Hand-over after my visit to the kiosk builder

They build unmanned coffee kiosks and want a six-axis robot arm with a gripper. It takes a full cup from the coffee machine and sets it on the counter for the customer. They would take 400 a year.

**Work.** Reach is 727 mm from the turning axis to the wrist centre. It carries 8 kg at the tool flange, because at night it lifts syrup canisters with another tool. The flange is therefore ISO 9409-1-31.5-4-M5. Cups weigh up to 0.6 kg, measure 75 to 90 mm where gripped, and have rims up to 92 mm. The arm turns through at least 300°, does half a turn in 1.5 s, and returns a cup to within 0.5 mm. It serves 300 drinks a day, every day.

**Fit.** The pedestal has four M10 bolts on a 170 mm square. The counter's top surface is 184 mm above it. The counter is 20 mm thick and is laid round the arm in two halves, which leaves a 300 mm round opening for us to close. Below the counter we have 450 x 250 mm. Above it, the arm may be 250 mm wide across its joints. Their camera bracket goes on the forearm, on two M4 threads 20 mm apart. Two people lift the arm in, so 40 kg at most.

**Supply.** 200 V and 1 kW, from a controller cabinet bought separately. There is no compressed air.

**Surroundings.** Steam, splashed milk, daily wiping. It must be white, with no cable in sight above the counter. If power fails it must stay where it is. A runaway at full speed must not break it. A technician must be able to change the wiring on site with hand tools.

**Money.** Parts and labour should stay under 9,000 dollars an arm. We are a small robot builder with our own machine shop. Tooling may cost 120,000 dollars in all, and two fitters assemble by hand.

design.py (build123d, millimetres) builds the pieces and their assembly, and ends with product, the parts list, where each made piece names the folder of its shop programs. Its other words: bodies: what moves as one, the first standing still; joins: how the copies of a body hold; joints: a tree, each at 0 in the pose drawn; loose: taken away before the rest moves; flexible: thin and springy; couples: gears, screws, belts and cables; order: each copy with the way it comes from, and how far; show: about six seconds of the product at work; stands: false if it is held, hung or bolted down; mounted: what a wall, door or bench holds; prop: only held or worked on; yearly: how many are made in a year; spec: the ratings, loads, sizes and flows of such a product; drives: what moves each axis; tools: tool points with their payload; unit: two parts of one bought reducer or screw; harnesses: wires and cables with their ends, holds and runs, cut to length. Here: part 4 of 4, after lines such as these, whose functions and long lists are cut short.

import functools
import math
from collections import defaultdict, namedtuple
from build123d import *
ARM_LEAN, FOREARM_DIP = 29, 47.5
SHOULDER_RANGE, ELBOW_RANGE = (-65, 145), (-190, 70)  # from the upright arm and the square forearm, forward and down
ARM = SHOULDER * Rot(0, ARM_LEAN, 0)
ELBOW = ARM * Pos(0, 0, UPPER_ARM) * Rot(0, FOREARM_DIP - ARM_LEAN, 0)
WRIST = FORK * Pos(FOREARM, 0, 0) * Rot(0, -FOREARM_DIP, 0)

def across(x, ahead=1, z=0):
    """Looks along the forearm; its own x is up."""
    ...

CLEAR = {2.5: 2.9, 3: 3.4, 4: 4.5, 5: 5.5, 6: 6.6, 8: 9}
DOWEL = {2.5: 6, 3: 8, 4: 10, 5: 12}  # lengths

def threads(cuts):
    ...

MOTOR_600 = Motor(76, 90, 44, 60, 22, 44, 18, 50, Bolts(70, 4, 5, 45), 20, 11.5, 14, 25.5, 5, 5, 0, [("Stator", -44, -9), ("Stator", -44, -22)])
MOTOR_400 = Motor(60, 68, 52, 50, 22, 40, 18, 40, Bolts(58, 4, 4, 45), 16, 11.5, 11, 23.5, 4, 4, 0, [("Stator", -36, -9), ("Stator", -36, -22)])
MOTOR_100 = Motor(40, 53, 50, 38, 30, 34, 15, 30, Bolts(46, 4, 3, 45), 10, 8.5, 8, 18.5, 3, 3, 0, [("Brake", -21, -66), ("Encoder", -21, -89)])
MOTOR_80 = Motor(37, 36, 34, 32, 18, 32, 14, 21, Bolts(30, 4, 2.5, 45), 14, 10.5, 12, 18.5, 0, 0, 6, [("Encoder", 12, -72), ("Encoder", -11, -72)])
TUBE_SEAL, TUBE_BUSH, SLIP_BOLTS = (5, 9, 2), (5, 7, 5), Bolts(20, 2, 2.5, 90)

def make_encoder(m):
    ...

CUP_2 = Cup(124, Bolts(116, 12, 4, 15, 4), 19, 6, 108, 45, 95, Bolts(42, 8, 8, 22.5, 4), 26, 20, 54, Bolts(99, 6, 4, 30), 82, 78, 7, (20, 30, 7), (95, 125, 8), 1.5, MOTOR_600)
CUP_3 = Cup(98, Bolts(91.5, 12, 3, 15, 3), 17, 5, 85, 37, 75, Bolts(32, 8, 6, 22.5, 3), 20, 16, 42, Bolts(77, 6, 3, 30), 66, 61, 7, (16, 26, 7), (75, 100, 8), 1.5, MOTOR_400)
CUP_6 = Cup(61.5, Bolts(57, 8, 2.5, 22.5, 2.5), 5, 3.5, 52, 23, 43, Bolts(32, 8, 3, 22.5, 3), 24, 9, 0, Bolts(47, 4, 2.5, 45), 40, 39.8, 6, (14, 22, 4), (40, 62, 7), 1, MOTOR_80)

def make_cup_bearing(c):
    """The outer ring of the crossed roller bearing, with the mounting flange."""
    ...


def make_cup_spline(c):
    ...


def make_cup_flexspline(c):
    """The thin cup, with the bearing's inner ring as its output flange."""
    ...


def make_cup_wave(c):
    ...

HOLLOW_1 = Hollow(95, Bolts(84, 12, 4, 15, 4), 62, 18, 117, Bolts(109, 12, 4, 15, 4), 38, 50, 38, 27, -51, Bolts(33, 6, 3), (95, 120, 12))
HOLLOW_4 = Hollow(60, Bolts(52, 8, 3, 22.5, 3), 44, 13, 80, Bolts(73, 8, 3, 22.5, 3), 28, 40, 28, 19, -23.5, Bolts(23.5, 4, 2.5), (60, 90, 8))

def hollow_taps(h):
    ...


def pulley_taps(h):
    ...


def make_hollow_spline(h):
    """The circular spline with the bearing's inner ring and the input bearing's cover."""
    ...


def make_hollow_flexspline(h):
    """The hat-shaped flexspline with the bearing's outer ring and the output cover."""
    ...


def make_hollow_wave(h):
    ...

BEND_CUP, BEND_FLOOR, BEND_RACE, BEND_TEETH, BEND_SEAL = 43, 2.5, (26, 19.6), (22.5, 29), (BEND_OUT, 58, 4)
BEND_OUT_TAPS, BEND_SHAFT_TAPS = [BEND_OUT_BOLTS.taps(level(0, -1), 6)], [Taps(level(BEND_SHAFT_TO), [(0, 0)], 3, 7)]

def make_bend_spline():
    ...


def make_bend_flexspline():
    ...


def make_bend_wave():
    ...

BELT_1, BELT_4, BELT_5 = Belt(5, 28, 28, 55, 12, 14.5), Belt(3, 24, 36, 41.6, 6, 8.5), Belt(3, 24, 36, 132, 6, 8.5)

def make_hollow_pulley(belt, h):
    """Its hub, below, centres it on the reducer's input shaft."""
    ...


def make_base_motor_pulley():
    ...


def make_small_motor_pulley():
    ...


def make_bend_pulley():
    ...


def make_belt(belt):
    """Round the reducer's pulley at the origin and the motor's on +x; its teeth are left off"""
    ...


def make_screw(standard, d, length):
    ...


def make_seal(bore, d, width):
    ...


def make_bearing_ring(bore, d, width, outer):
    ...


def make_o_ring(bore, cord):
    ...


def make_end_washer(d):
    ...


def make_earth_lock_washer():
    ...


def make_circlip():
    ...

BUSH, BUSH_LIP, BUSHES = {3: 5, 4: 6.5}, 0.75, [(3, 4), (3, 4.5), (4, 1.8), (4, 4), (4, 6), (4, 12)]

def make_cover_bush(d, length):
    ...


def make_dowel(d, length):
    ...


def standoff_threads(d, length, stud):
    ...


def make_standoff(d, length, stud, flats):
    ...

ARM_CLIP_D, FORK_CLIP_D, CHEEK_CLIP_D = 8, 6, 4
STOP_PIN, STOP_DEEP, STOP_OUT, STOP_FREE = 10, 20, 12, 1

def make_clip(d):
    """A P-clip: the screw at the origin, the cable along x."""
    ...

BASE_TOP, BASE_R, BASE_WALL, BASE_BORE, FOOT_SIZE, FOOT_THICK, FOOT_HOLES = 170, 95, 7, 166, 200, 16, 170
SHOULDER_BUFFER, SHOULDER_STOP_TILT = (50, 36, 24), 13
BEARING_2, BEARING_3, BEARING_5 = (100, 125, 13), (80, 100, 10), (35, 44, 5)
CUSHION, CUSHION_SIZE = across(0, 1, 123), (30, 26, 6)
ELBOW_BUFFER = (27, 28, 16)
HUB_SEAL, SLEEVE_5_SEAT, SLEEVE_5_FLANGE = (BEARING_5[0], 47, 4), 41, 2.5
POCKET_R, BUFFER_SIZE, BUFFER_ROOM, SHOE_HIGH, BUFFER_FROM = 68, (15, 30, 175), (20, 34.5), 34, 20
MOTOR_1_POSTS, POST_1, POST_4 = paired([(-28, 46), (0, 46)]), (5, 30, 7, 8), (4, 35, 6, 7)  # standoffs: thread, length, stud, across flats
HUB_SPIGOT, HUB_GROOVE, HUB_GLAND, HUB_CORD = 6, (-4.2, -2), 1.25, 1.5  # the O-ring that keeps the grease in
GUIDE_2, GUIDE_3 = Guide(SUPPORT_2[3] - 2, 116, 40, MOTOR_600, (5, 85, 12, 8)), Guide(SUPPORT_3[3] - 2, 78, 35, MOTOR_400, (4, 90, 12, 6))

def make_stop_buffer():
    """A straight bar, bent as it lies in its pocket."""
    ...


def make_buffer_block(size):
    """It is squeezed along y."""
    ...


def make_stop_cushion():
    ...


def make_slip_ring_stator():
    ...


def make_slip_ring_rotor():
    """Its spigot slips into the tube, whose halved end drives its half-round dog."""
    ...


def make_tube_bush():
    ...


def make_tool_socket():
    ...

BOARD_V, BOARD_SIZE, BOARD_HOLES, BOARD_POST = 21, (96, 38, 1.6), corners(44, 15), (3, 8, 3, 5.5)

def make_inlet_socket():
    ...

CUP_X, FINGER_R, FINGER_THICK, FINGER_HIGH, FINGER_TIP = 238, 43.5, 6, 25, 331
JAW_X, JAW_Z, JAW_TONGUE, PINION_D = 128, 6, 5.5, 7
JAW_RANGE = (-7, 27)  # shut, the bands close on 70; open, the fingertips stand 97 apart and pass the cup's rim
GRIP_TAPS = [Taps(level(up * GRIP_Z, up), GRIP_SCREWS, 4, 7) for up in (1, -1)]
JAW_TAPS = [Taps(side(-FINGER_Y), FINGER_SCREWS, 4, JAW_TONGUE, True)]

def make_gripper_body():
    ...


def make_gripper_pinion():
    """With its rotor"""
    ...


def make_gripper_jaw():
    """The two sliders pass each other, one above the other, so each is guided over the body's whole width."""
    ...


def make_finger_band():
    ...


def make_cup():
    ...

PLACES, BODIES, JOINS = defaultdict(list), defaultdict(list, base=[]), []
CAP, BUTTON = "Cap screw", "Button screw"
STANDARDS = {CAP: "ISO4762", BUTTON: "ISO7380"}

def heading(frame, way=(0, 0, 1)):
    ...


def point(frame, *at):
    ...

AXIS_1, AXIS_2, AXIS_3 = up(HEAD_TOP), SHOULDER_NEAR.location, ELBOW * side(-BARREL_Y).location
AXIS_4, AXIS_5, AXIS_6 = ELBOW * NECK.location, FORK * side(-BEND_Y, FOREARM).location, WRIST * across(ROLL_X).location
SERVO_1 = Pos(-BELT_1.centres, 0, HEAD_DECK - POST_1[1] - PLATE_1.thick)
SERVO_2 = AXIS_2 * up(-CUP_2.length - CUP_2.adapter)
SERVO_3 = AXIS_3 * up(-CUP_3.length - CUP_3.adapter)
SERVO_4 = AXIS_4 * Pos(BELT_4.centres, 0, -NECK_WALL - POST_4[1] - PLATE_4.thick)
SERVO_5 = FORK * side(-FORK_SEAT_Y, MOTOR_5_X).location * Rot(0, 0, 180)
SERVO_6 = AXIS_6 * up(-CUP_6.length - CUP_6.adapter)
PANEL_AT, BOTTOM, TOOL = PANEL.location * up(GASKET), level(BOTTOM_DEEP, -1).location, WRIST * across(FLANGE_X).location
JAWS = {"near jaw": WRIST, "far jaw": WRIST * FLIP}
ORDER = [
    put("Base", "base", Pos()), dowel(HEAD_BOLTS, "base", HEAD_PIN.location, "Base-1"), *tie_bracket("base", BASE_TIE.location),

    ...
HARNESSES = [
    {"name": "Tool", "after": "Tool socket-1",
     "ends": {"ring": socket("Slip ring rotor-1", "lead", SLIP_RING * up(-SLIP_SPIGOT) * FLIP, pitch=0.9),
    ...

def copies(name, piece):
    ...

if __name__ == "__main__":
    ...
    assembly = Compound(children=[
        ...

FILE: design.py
        *copies("Encoder 80 W", make_encoder(MOTOR_80)),  # Encoder 80 W
        *copies("Axis 1 circular spline", make_hollow_spline(HOLLOW_1)),  # Axis 1 circular spline
        *copies("Axis 1 flexspline", make_hollow_flexspline(HOLLOW_1)),  # Axis 1 flexspline
        *copies("Axis 1 wave generator", make_hollow_wave(HOLLOW_1)),  # Axis 1 wave generator
        *copies("Axis 1 lip seal", make_seal(*HOLLOW_1.seal)),  # Axis 1 lip seal
        *copies("Axis 2 circular spline", make_cup_spline(CUP_2)),  # Axis 2 circular spline
        *copies("Axis 2 roller bearing", make_cup_bearing(CUP_2)),  # Axis 2 roller bearing
        *copies("Axis 2 flexspline", make_cup_flexspline(CUP_2)),  # Axis 2 flexspline
        *copies("Axis 2 wave generator", make_cup_wave(CUP_2)),  # Axis 2 wave generator
        *copies("Axis 2 oil seal", make_seal(*CUP_2.seal)),  # Axis 2 oil seal
        *copies("Axis 2 O-ring", make_o_ring(CUP_2.spigot, CUP_2.cord)),  # Axis 2 O-ring
        *copies("Axis 3 circular spline", make_cup_spline(CUP_3)),  # Axis 3 circular spline
        *copies("Axis 3 roller bearing", make_cup_bearing(CUP_3)),  # Axis 3 roller bearing
        *copies("Axis 3 flexspline", make_cup_flexspline(CUP_3)),  # Axis 3 flexspline
        *copies("Axis 3 wave generator", make_cup_wave(CUP_3)),  # Axis 3 wave generator
        *copies("Axis 3 oil seal", make_seal(*CUP_3.seal)),  # Axis 3 oil seal
        *copies("Axis 3 O-ring", make_o_ring(CUP_3.spigot, CUP_3.cord)),  # Axis 3 O-ring
        *copies("Axis 4 circular spline", make_hollow_spline(HOLLOW_4)),  # Axis 4 circular spline
        *copies("Axis 4 flexspline", make_hollow_flexspline(HOLLOW_4)),  # Axis 4 flexspline
        *copies("Axis 4 wave generator", make_hollow_wave(HOLLOW_4)),  # Axis 4 wave generator
        *copies("Axis 4 lip seal", make_seal(*HOLLOW_4.seal)),  # Axis 4 lip seal
        *copies("Axis 5 circular spline", make_bend_spline()),  # Axis 5 circular spline
        *copies("Axis 5 flexspline", make_bend_flexspline()),  # Axis 5 flexspline
        *copies("Axis 5 wave generator", make_bend_wave()),  # Axis 5 wave generator
        *copies("Axis 6 circular spline", make_cup_spline(CUP_6)),  # Axis 6 circular spline
        *copies("Axis 6 roller bearing", make_cup_bearing(CUP_6)),  # Axis 6 roller bearing
        *copies("Axis 6 flexspline", make_cup_flexspline(CUP_6)),  # Axis 6 flexspline
        *copies("Axis 6 wave generator", make_cup_wave(CUP_6)),  # Axis 6 wave generator
        *copies("Axis 6 oil seal", make_seal(*CUP_6.seal)),  # Axis 6 oil seal
        *copies("Axis 6 O-ring", make_o_ring(CUP_6.spigot, CUP_6.cord)),  # Axis 6 O-ring
        *copies("Axis 6 lip seal", make_seal(*CUP_6.lip)),  # Axis 6 lip seal
        *copies("Axis 2 lip seal", make_seal(*CUP_2.lip)),  # Axis 2 lip seal
        *copies("Axis 3 lip seal", make_seal(*CUP_3.lip)),  # Axis 3 lip seal
        *copies("Axis 5 lip seal", make_seal(*BEND_SEAL)),  # Axis 5 lip seal
        *copies("Axis 5 hub seal", make_seal(*HUB_SEAL)),  # Axis 5 hub seal
        *copies("Axis 1 belt", make_belt(BELT_1)),  # Axis 1 belt
        *copies("Axis 4 belt", make_belt(BELT_4)),  # Axis 4 belt
        *copies("Axis 5 belt", make_belt(BELT_5)),  # Axis 5 belt
        *copies("Axis 1 pulley", make_hollow_pulley(BELT_1, HOLLOW_1)),  # Axis 1 pulley
        *copies("Axis 4 pulley", make_hollow_pulley(BELT_4, HOLLOW_4)),  # Axis 4 pulley
        *copies("Axis 5 pulley", make_bend_pulley()),  # Axis 5 pulley
        *copies("Motor pulley 5M", make_base_motor_pulley()),  # Motor pulley 5M
        *copies("Motor pulley 3GT", make_small_motor_pulley()),  # Motor pulley 3GT
        *copies("Bearing 6820 outer ring", make_bearing_ring(*BEARING_2, True)),  # Bearing 6820 outer ring
        *copies("Bearing 6820 inner ring", make_bearing_ring(*BEARING_2, False)),  # Bearing 6820 inner ring
        *copies("Bearing 6816 outer ring", make_bearing_ring(*BEARING_3, True)),  # Bearing 6816 outer ring
        *copies("Bearing 6816 inner ring", make_bearing_ring(*BEARING_3, False)),  # Bearing 6816 inner ring
        *copies("Bearing 6707 outer ring", make_bearing_ring(*BEARING_5, True)),  # Bearing 6707 outer ring
        *copies("Bearing 6707 inner ring", make_bearing_ring(*BEARING_5, False)),  # Bearing 6707 inner ring
        *copies("End washer M3", make_end_washer(3)),  # End washer M3
        *copies("End washer M4", make_end_washer(4)),  # End washer M4
        *copies("End washer M5", make_end_washer(5)),  # End washer M5
        *copies("Standoff M3x8", make_standoff(*BOARD_POST)),  # Standoff M3x8
        *copies("Standoff M4x35", make_standoff(*POST_4)),  # Standoff M4x35
        *copies("Standoff M5x30", make_standoff(*POST_1)),  # Standoff M5x30
        *copies("Standoff M4x90", make_standoff(*GUIDE_3.post)),  # Standoff M4x90
        *copies("Standoff M5x85", make_standoff(*GUIDE_2.post)),  # Standoff M5x85
        *copies("Circlip", make_circlip()),  # Circlip
        *copies("Tube seal", make_seal(*TUBE_SEAL)),  # Tube seal
        *copies("Tube bush", make_tube_bush()),  # Tube bush
        *copies("Slip ring stator", make_slip_ring_stator()),  # Slip ring stator
        *copies("Slip ring rotor", make_slip_ring_rotor()),  # Slip ring rotor
        *copies("Tool socket", make_tool_socket()),  # Tool socket
        *copies("Earth lock washer", make_earth_lock_washer()),  # Earth lock washer
        *copies("Shoulder buffer", make_buffer_block(SHOULDER_BUFFER)),  # Shoulder buffer
        *copies("Elbow buffer", make_buffer_block(ELBOW_BUFFER)),  # Elbow buffer
        *copies("Stop buffer", make_stop_buffer()),  # Stop buffer
        *copies("Stop cushion", make_stop_cushion()),  # Stop cushion
        *copies("Inlet socket", make_inlet_socket()),  # Inlet socket
        *copies("Gripper body", make_gripper_body()),  # Gripper body
        *copies("Gripper pinion", make_gripper_pinion()),  # Gripper pinion
        *copies("Gripper jaw", make_gripper_jaw()),  # Gripper jaw
        *copies("Finger band", make_finger_band()),  # Finger band
        *copies("Cup", make_cup()),  # Cup
        *copies("Cover bush M3x4", make_cover_bush(3, 4)),  # Cover bush M3x4
        *copies("Cover bush M3x4.5", make_cover_bush(3, 4.5)),  # Cover bush M3x4.5
        *copies("Cover bush M4x1.8", make_cover_bush(4, 1.8)),  # Cover bush M4x1.8
        *copies("Cover bush M4x4", make_cover_bush(4, 4)),  # Cover bush M4x4
        *copies("Cover bush M4x6", make_cover_bush(4, 6)),  # Cover bush M4x6

        *copies("Cover bush M4x12", make_cover_bush(4, 12)),  # Cover bush M4x12
        *copies("Axis 2 hub O-ring", make_o_ring(CUP_2.out_bore - 2 * HUB_GLAND, HUB_CORD)),  # Axis 2 hub O-ring
        *copies("Axis 3 hub O-ring", make_o_ring(CUP_3.out_bore - 2 * HUB_GLAND, HUB_CORD)),  # Axis 3 hub O-ring
        *copies("Axis 6 hub O-ring", make_o_ring(CUP_6.out_bore - 2 * HUB_GLAND, HUB_CORD)),  # Axis 6 hub O-ring
        *copies("Stop pin", make_dowel(STOP_PIN, STOP_DEEP + STOP_OUT)),  # Stop pin
        *copies("Dowel 2.5x6", make_dowel(2.5, DOWEL[2.5])),  # Dowel 2.5x6
        *copies("Dowel 3x8", make_dowel(3, DOWEL[3])),  # Dowel 3x8
        *copies("Dowel 4x10", make_dowel(4, DOWEL[4])),  # Dowel 4x10
        *copies("Dowel 5x12", make_dowel(5, DOWEL[5])),  # Dowel 5x12
        *copies("Clip 4", make_clip(CHEEK_CLIP_D)),  # Clip 4
        *copies("Clip 6", make_clip(FORK_CLIP_D)),  # Clip 6
        *copies("Clip 8", make_clip(ARM_CLIP_D)),  # Clip 8
        *copies("Button screw M3x8", make_screw("ISO7380", 3, 8)),  # Button screw M3x8
        *copies("Button screw M3x10", make_screw("ISO7380", 3, 10)),  # Button screw M3x10
        *copies("Button screw M4x6", make_screw("ISO7380", 4, 6)),  # Button screw M4x6
        *copies("Button screw M4x10", make_screw("ISO7380", 4, 10)),  # Button screw M4x10
        *copies("Button screw M4x12", make_screw("ISO7380", 4, 12)),  # Button screw M4x12
        *copies("Button screw M4x20", make_screw("ISO7380", 4, 20)),  # Button screw M4x20
        *copies("Button screw M5x12", make_screw("ISO7380", 5, 12)),  # Button screw M5x12
        *copies("Button screw M6x8", make_screw("ISO7380", 6, 8)),  # Button screw M6x8
        *copies("Cap screw M2.5x6", make_screw("ISO4762", 2.5, 6)),  # Cap screw M2.5x6
        *copies("Cap screw M2.5x10", make_screw("ISO4762", 2.5, 10)),  # Cap screw M2.5x10
        *copies("Cap screw M2.5x12", make_screw("ISO4762", 2.5, 12)),  # Cap screw M2.5x12
        *copies("Cap screw M3x5", make_screw("ISO4762", 3, 5)),  # Cap screw M3x5
        *copies("Cap screw M3x8", make_screw("ISO4762", 3, 8)),  # Cap screw M3x8
        *copies("Cap screw M3x10", make_screw("ISO4762", 3, 10)),  # Cap screw M3x10
        *copies("Cap screw M3x12", make_screw("ISO4762", 3, 12)),  # Cap screw M3x12
        *copies("Cap screw M3x14", make_screw("ISO4762", 3, 14)),  # Cap screw M3x14
        *copies("Cap screw M3x16", make_screw("ISO4762", 3, 16)),  # Cap screw M3x16
        *copies("Cap screw M3x20", make_screw("ISO4762", 3, 20)),  # Cap screw M3x20
        *copies("Cap screw M3x25", make_screw("ISO4762", 3, 25)),  # Cap screw M3x25
        *copies("Cap screw M4x6", make_screw("ISO4762", 4, 6)),  # Cap screw M4x6
        *copies("Cap screw M4x8", make_screw("ISO4762", 4, 8)),  # Cap screw M4x8
        *copies("Cap screw M4x10", make_screw("ISO4762", 4, 10)),  # Cap screw M4x10
        *copies("Cap screw M4x12", make_screw("ISO4762", 4, 12)),  # Cap screw M4x12
        *copies("Cap screw M4x14", make_screw("ISO4762", 4, 14)),  # Cap screw M4x14
        *copies("Cap screw M4x16", make_screw("ISO4762", 4, 16)),  # Cap screw M4x16
        *copies("Cap screw M4x30", make_screw("ISO4762", 4, 30)),  # Cap screw M4x30
        *copies("Cap screw M5x10", make_screw("ISO4762", 5, 10)),  # Cap screw M5x10
        *copies("Cap screw M5x12", make_screw("ISO4762", 5, 12)),  # Cap screw M5x12
        *copies("Cap screw M5x16", make_screw("ISO4762", 5, 16)),  # Cap screw M5x16
        *copies("Cap screw M5x20", make_screw("ISO4762", 5, 20)),  # Cap screw M5x20
        *copies("Cap screw M6x16", make_screw("ISO4762", 6, 16)),  # Cap screw M6x16
        *copies("Cap screw M8x20", make_screw("ISO4762", 8, 20)),  # Cap screw M8x20
    ])


def made(material, finish, *names):
    return {name: {"folder": name.lower().replace(" ", "_"), "material": material, "finish": finish} for name in names}


def bought(what, finish, grams, taps=(), material="steel"):
    return {"bought": what, "finish": finish, "material": material, "grams": grams, **({"threads": threads(taps)} if threads(taps) else {})}


def servo(size, m, torque, rpm, brake, grams):
    what = f"AC servo motor 200 V {size}, {torque} N m, to {rpm} rpm, with 24 V holding brake of {brake} N m and multi-turn absolute encoder"
    parts = (("Stator", "black paint", m.face_holes), ("Rotor", "steel", m.shaft_taps), ("Brake", "dark grey paint", ()), ("Encoder", "black plastic", m.back_taps))
    return {f"{part} {size}": bought(what, finish, g, taps) for (part, finish, taps), g in zip(parts, grams)}


def reducer(axis, kind, rated, peak, rpm, **parts):
    what = f"strain wave reducer {kind}, {RATIOS[axis]}:1, {rated} N m rated, {peak} N m repeated peak, to {rpm} rpm, with crossed roller bearing"
    return {f"Axis {axis} {part.replace('_', ' ')}": bought(what, "blackened steel" if part == "circular_spline" else "steel", *rest) for part, rest in parts.items()}


def seal(sizes):
    return bought("radial shaft seal {}x{}x{} NBR".format(*sizes), "black rubber", round((sizes[1] ** 2 - sizes[0] ** 2) * sizes[2] / 900, 1), material="rubber NBR")


def pulley(what, grams):
    return bought(f"timing pulley {what}", "aluminium", grams, material="aluminium")


def urethane(what, size):
    return bought("urethane {} {}x{}x{}, 95 Shore A".format(what, *size), "#d9d6cc rubber", round(math.prod(size) / 850), material="TPU")


def hinge(name, on, moves, frame, span=None, way=1):
    return {"name": name, "type": "hinge", "on": on, "moves": moves, "at": point(frame), "axis": heading(frame, (0, 0, way)), **({"range": span} if span else {})}


def drive(joint, size, copy, rated, peak, speed):
    return {"joint": joint, "by": [f"Stator {size}-{copy}", f"Rotor {size}-{copy}"], "rated": rated, "peak": peak, "speed": speed, "brake": True}


def carry(turn, shoulder, elbow, seconds, **more):
    """A move that keeps the cup level."""
    return {"move": {"turret": turn, "shoulder": shoulder, "elbow": elbow, "wrist bend": -shoulder - elbow, **{k.replace("_", " "): v for k, v in more.items()}}, "seconds": seconds}


CASTING, ALUMINIUM, WHITE, WHITE_PLASTIC = "aluminium A356", "aluminium 6061-T6", "#f3f3f0 paint", "#f3f3f0 plastic"
GRIPPER = "parallel servo gripper 24 V 20 W, white, motor with rack and pinion gearbox, self-locking without current, 5 to 20 N, 34 mm a jaw"
AXES = {1: "turret", 2: "shoulder", 3: "elbow", 4: "forearm roll", 5: "wrist bend", 6: "flange roll"}
CUPS = {2: CUP_2, 3: CUP_3, 6: CUP_6}
RATIOS = {1: 80, 2: 80, 3: 80, 4: 50, 5: 50, 6: 50}
ELBOW_ANGLE = FOREARM_DIP - ARM_LEAN
JAW_FEED = math.pi * PINION_D / 360
SHUT, OPEN = (int(way / JAW_FEED) for way in JAW_RANGE)

product = {
    "name": "Six-axis barista robot arm with cup gripper",
    "yearly": 400,
    "pieces": {
        **made(CASTING, WHITE, "Base", "Turret", "Upper arm", "Elbow housing", "Forearm fork", "Forearm cover", "Wrist body"),
        **made("PC-ABS", WHITE_PLASTIC, "Drive side cover", "Cable side cover", "Turret cover", "Elbow cover", "Wrist cap"),
        **made(ALUMINIUM, WHITE, "Base head"),
        **made(ALUMINIUM, "aluminium", "Shoulder adapter", "Elbow adapter", "Wrist adapter", "Shoulder cable guide", "Elbow cable guide"),
        **made(ALUMINIUM, WHITE, "Gripper frame"),  # masked where it fits the tool flange and the gripper's body
        **made("steel C45", "nickel", "Shoulder drive hub", "Elbow drive hub", "Shoulder support hub", "Elbow support hub", "Wrist support hub", "Stop shoe"),
        **made("stainless steel 303", "stainless steel", "Tool flange"),
        **made("stainless steel 304", "stainless steel", "Flange tube"),
        **made("stainless steel 304", WHITE, "Counter ring half"),
        **made("steel DC01", "black paint", "Tie bracket"),
        **made("mild steel S235", "zinc steel", "Base motor plate", "Elbow motor plate", "Fork motor plate", "Connector plate", "Bottom plate"),
        **made("aluminium 5052-H32", WHITE, "Rating plate"),
        **made("acetal (POM)", WHITE_PLASTIC, "Turret sleeve", "Forearm sleeve", "Wrist sleeve"),
        **made(ALUMINIUM, WHITE, "Finger"),  # masked where it fits the jaw
        **made("foam", "#b8b8b4 rubber", "Connector gasket", "Bottom gasket", "Turret gasket", "Drive side gasket", "Cable side gasket", "Elbow gasket", "Forearm gasket", "Wrist gasket"),
        **made("FR4", "green plastic", "Encoder board"),
        **servo("600 W", MOTOR_600, 1.9, 6500, 2.4, (950, 380, 380, 70)),
        **servo("400 W", MOTOR_400, 1.27, 6500, 1.3, (700, 260, 260, 60)),
        **servo("100 W", MOTOR_100, 0.32, 7000, 0.32, (300, 100, 160, 40)),
        **servo("80 W", MOTOR_80, 0.25, 8500, 0.3, (160, 65, 75, 30)),
        **reducer(1, "size 25, high torque, hollow shaft", 82, 178, 5600, circular_spline=(1000, hollow_taps(HOLLOW_1)), flexspline=(800,), wave_generator=(400, pulley_taps(HOLLOW_1))),
        **reducer(2, "size 32, high torque", 153, 395, 4800, circular_spline=(480, CUP_2.back_taps), roller_bearing=(430,), flexspline=(740, CUP_2.out_taps), wave_generator=(340,)),
        **reducer(3, "size 25, high torque", 82, 178, 5600, circular_spline=(240, CUP_3.back_taps), roller_bearing=(270,), flexspline=(320, CUP_3.out_taps), wave_generator=(170,)),
        **reducer(4, "size 17, high torque, hollow shaft", 21, 44, 7300, circular_spline=(250, hollow_taps(HOLLOW_4)), flexspline=(360,), wave_generator=(150, pulley_taps(HOLLOW_4))),
        **reducer(5, "size 17, high torque, with input shaft", 21, 44, 7300, circular_spline=(170,), flexspline=(180, BEND_OUT_TAPS), wave_generator=(80, BEND_SHAFT_TAPS)),
        **reducer(6, "size 17, flat", 11, 23, 7300, circular_spline=(50, CUP_6.back_taps), roller_bearing=(85,), flexspline=(105, CUP_6.out_taps), wave_generator=(45,)),
        "Axis 1 lip seal": seal(HOLLOW_1.seal), "Axis 4 lip seal": seal(HOLLOW_4.seal), "Axis 5 lip seal": seal(BEND_SEAL), "Axis 5 hub seal": seal(HUB_SEAL), "Tube seal": seal(TUBE_SEAL),
        **{f"Axis {axis} lip seal": seal(c.lip) for axis, c in CUPS.items()},
        **{f"Axis {axis} oil seal": seal(c.seal) for axis, c in CUPS.items()},
        **{f"Axis {axis} O-ring": {"bought": f"ORING {c.spigot}x{c.cord}"} for axis, c in CUPS.items()},
        "Axis 1 belt": bought("timing belt 250-5M-12", "black rubber", 12, material="rubber CR"),
        "Axis 4 belt": bought("timing belt 174-3GT-6", "black rubber", 3, material="rubber CR"),
        "Axis 5 belt": bought("timing belt 354-3GT-6", "black rubber", 6, material="rubber CR"),
        "Axis 1 pulley": pulley("5M, 28 teeth, bolt-on, bore 27", 38), "Motor pulley 5M": pulley("5M, 28 teeth, bore 14 with keyway", 50),
        "Axis 4 pulley": pulley("3GT, 36 teeth, bolt-on, bore 19", 16), "Axis 5 pulley": pulley("3GT, 36 teeth, D bore 8", 17),
        "Motor pulley 3GT": pulley("3GT, 24 teeth, bore 8 with keyway", 10),
        "Bearing 6820 outer ring": bought("ball bearing 6820-2RS C3, 100x125x13", "steel", 190), "Bearing 6820 inner ring": bought("ball bearing 6820-2RS C3, 100x125x13", "steel", 120),
        "Bearing 6816 outer ring": bought("ball bearing 6816-2RS C3, 80x100x10", "steel", 90), "Bearing 6816 inner ring": bought("ball bearing 6816-2RS C3, 80x100x10", "steel", 60),
        "Bearing 6707 outer ring": bought("ball bearing 6707-2RS C3, 35x44x5", "steel", 9), "Bearing 6707 inner ring": bought("ball bearing 6707-2RS C3, 35x44x5", "steel", 6),
        **{f"End washer M{d}": bought(f"shaft end washer {d + 0.3}x{4 * d}x2", "blackened steel", d - 1) for d in (3, 4, 5)},
        **{f"Standoff M{d}x{length}": {**bought(f"hex standoff M{d}x{length}, male-female, stud {stud}", "zinc steel", round(flats ** 2 * length / 155)), "threads": standoff_threads(d, length, stud)}
           for d, length, stud, flats in (BOARD_POST, POST_4, POST_1, GUIDE_2.post, GUIDE_3.post)},
        **{f"Clip {d}": bought(f"cable P-clip {d} mm, nylon", "black plastic", 1, material="PA6") for d in (ARM_CLIP_D, FORK_CLIP_D, CHEEK_CLIP_D)},
        "Stop pin": bought("hardened dowel pin ISO 8734 10x32", "steel", 20, material="bearing steel 100Cr6"),
        "Stop buffer": urethane("spring bar", BUFFER_SIZE), "Stop cushion": urethane("bumper pad", CUSHION_SIZE),
        "Shoulder buffer": urethane("bumper block", SHOULDER_BUFFER), "Elbow buffer": urethane("bumper block", ELBOW_BUFFER),
        "Circlip": {**bought("circlip DIN 471 12x1", "blackened steel", 0.5, material="spring steel"), "flexible": True},
        "Tube bush": bought("plain bearing bush 5x7x5", "#e8dfa8 plastic", 0.15, material="acetal (POM)"),
        **{f"Slip ring {part}": bought("capsule slip ring 12.5 mm, 4 ways, 2 A, gold on gold, with driving dog", "black plastic", grams, material="PBT-GF30") for part, grams in (("stator", 4), ("rotor", 1))},
        "Tool socket": bought("M8 socket, 4 poles, push-fit, flush in a sealing collar 20 mm", "black plastic", 3, material="PA6"),
        **{f"Cover bush M{d}x{length}": bought(f"compression limiter, knurled, with collar, {CLEAR[d]}x{BUSH[d]}x{length}", "stainless steel", round(d * d * (length + 2) / 115, 1)) for d, length in BUSHES},
        **{f"Axis {axis} hub O-ring": {"bought": f"ORING {c.out_bore - 2 * HUB_GLAND}x{HUB_CORD}"} for axis, c in CUPS.items()},
        "Earth lock washer": bought("serrated lock washer DIN 6798 A 4.3", "zinc steel", 0.12),
        **{f"Dowel {d}x{length}": {"bought": f"ISO2338 {d}x{length}"} for d, length in DOWEL.items()},
        "Inlet socket": bought("heavy-duty bulkhead socket 16 B, 72 crimp contacts and earth, 250 V 10 A", "grey paint", 260, material="aluminium"),
        "Gripper body": bought(GRIPPER, WHITE, 335, GRIP_TAPS, "aluminium"), "Gripper pinion": bought(GRIPPER, "steel", 45),
        "Gripper jaw": bought(GRIPPER, "blackened steel", 80, JAW_TAPS),
        "Finger band": bought("silicone grip band 10 x 1.5", "#efe6d2 rubber", 1, material="silicone"),
        "Cup": {**bought("clear PET cup 14 oz", "clear", 12, material="PET"), "prop": True},
        **{name: {"bought": name.replace(kind, standard), "finish": "stainless steel" if kind == BUTTON else "zinc steel"}
           for name in PLACES for kind, standard in STANDARDS.items() if name.startswith(kind)},
    },
    "bodies": BODIES,
    "joins": JOINS,
    "joints": [
        hinge("turret", "base", "turret", AXIS_1, [-170, 170]),
        hinge("shoulder", "turret", "upper arm", ARM * Rot(-90, 0, 0), [end - ARM_LEAN for end in SHOULDER_RANGE]),
        hinge("elbow", "upper arm", "elbow", ELBOW * Rot(-90, 0, 0), [end - ELBOW_ANGLE for end in ELBOW_RANGE]),
        hinge("forearm roll", "elbow", "forearm", AXIS_4, [-190, 190]),
        hinge("wrist bend", "forearm", "wrist", WRIST * Rot(-90, 0, 0), [FOREARM_DIP - 135, FOREARM_DIP + 135]),
        hinge("flange roll", "wrist", "flange", TOOL, [-360, 360]),
        hinge("input 1", "base", "input 1", AXIS_1), hinge("rotor 1", "base", "rotor 1", SERVO_1),
        hinge("rotor 2", "turret", "rotor 2", SERVO_2, way=-1), hinge("rotor 3", "elbow", "rotor 3", SERVO_3, way=-1),
        hinge("input 4", "elbow", "input 4", AXIS_4), hinge("rotor 4", "elbow", "rotor 4", SERVO_4),
        hinge("input 5", "forearm", "input 5", AXIS_5, way=-1), hinge("rotor 5", "forearm", "rotor 5", SERVO_5, way=-1),
        hinge("rotor 6", "wrist", "rotor 6", SERVO_6),
        hinge("grip", "flange", "pinion", WRIST * across(JAW_X).location, [SHUT, OPEN]),
        *({"name": body, "type": "slide", "on": "flange", "moves": body, "at": point(jaw, JAW_X + 10, -20, 0), "axis": heading(jaw, (0, -1, 0)), "range": list(JAW_RANGE)} for body, jaw in JAWS.items()),
        {"name": "cup", "type": "slide", "on": "flange", "moves": "cup", "at": point(WRIST, CUP_X, 0, 0), "axis": [0, 0, 1], "range": [0, 100], "loose": True},
    ],
    "couples": [
        # A cup unit's flexspline turns against its input, and so does a hat unit's
        *({"follows": f"{'input' if axis in (1, 4, 5) else 'rotor'} {axis}", "drive": joint, "ratio": -RATIOS[axis], "unit": True,
           "between": [f"Axis {axis} wave generator-1", f"Axis {axis} flexspline-1"]} for axis, joint in AXES.items()),
        *({"follows": f"rotor {axis}", "drive": f"input {axis}", "between": [wheel, f"Axis {axis} pulley-1"], "belt": f"Axis {axis} belt-1"}
          for axis, wheel in ((1, "Motor pulley 5M-1"), (4, "Motor pulley 3GT-2"), (5, "Motor pulley 3GT-1"))),
        *({"follows": body, "drive": "grip", "ratio": JAW_FEED, "between": [f"Gripper jaw-{k}", "Gripper pinion-1"], "unit": True} for k, body in enumerate(JAWS, 1)),
    ],
    # Rated torque is at most 0.8 of the motor's times the gearing. The drivers hold torques and speeds within each reducer's ratings.
    # The controller holds axis 1 to 75 N m, and slows any move that would draw more than 1 kW in all.
    # The gripper is set to 10 N a jaw, which spares a thin cup. Its gear locks itself, which holds like a brake.
    "drives": [
        drive("turret", "600 W", 1, 82, 150, 420), drive("shoulder", "600 W", 2, 120, 250, 360), drive("elbow", "400 W", 1, 80, 140, 420),
        drive("forearm roll", "100 W", 2, 19, 40, 550), drive("wrist bend", "100 W", 1, 19, 40, 550), drive("flange roll", "80 W", 1, 10, 23, 875),
        {"joint": "grip", "by": ["Gripper body-1", "Gripper pinion-1"], "rated": 0.07, "peak": 0.14, "speed": 900, "brake": True},
    ],
    "tools": [{"on": "Tool flange-1", "at": point(TOOL), "payload_kg": 8}],
    "harnesses": HARNESSES,
    "order": ORDER,
    "show": [
        carry(0, -22, 20, 1), carry(-55, -18, 2, 1.3),
        carry(-55, -18, 2, 0.6, forearm_roll=22, flange_roll=-19), carry(-55, -18, 2, 0.8, forearm_roll=-22, flange_roll=19),
        carry(-95, 22, -4.5, 1.4, forearm_roll=0, flange_roll=0), {"move": {"grip": OPEN}, "seconds": 0.8}, {"move": {"grip": 0}, "seconds": 0.8},
        carry(80, -10, 10, 1.8), carry(0, 0, 0, 1.3),
    ],
    "stands": False,
    # The base is bolted to a pedestal and the ring is bonded to the counter, which takes the last 9 degrees of the shoulder's range
    "mounted": ["Base-1", "Counter ring half-1", "Counter ring half-2"],
    "spec": {"grams": 33800, "volts": 200, "watts": 1000, "mates": [["Tool flange-1", "PCD 31.5"], ["Base-1", f"holes {FOOT_HOLES}"]]},
}
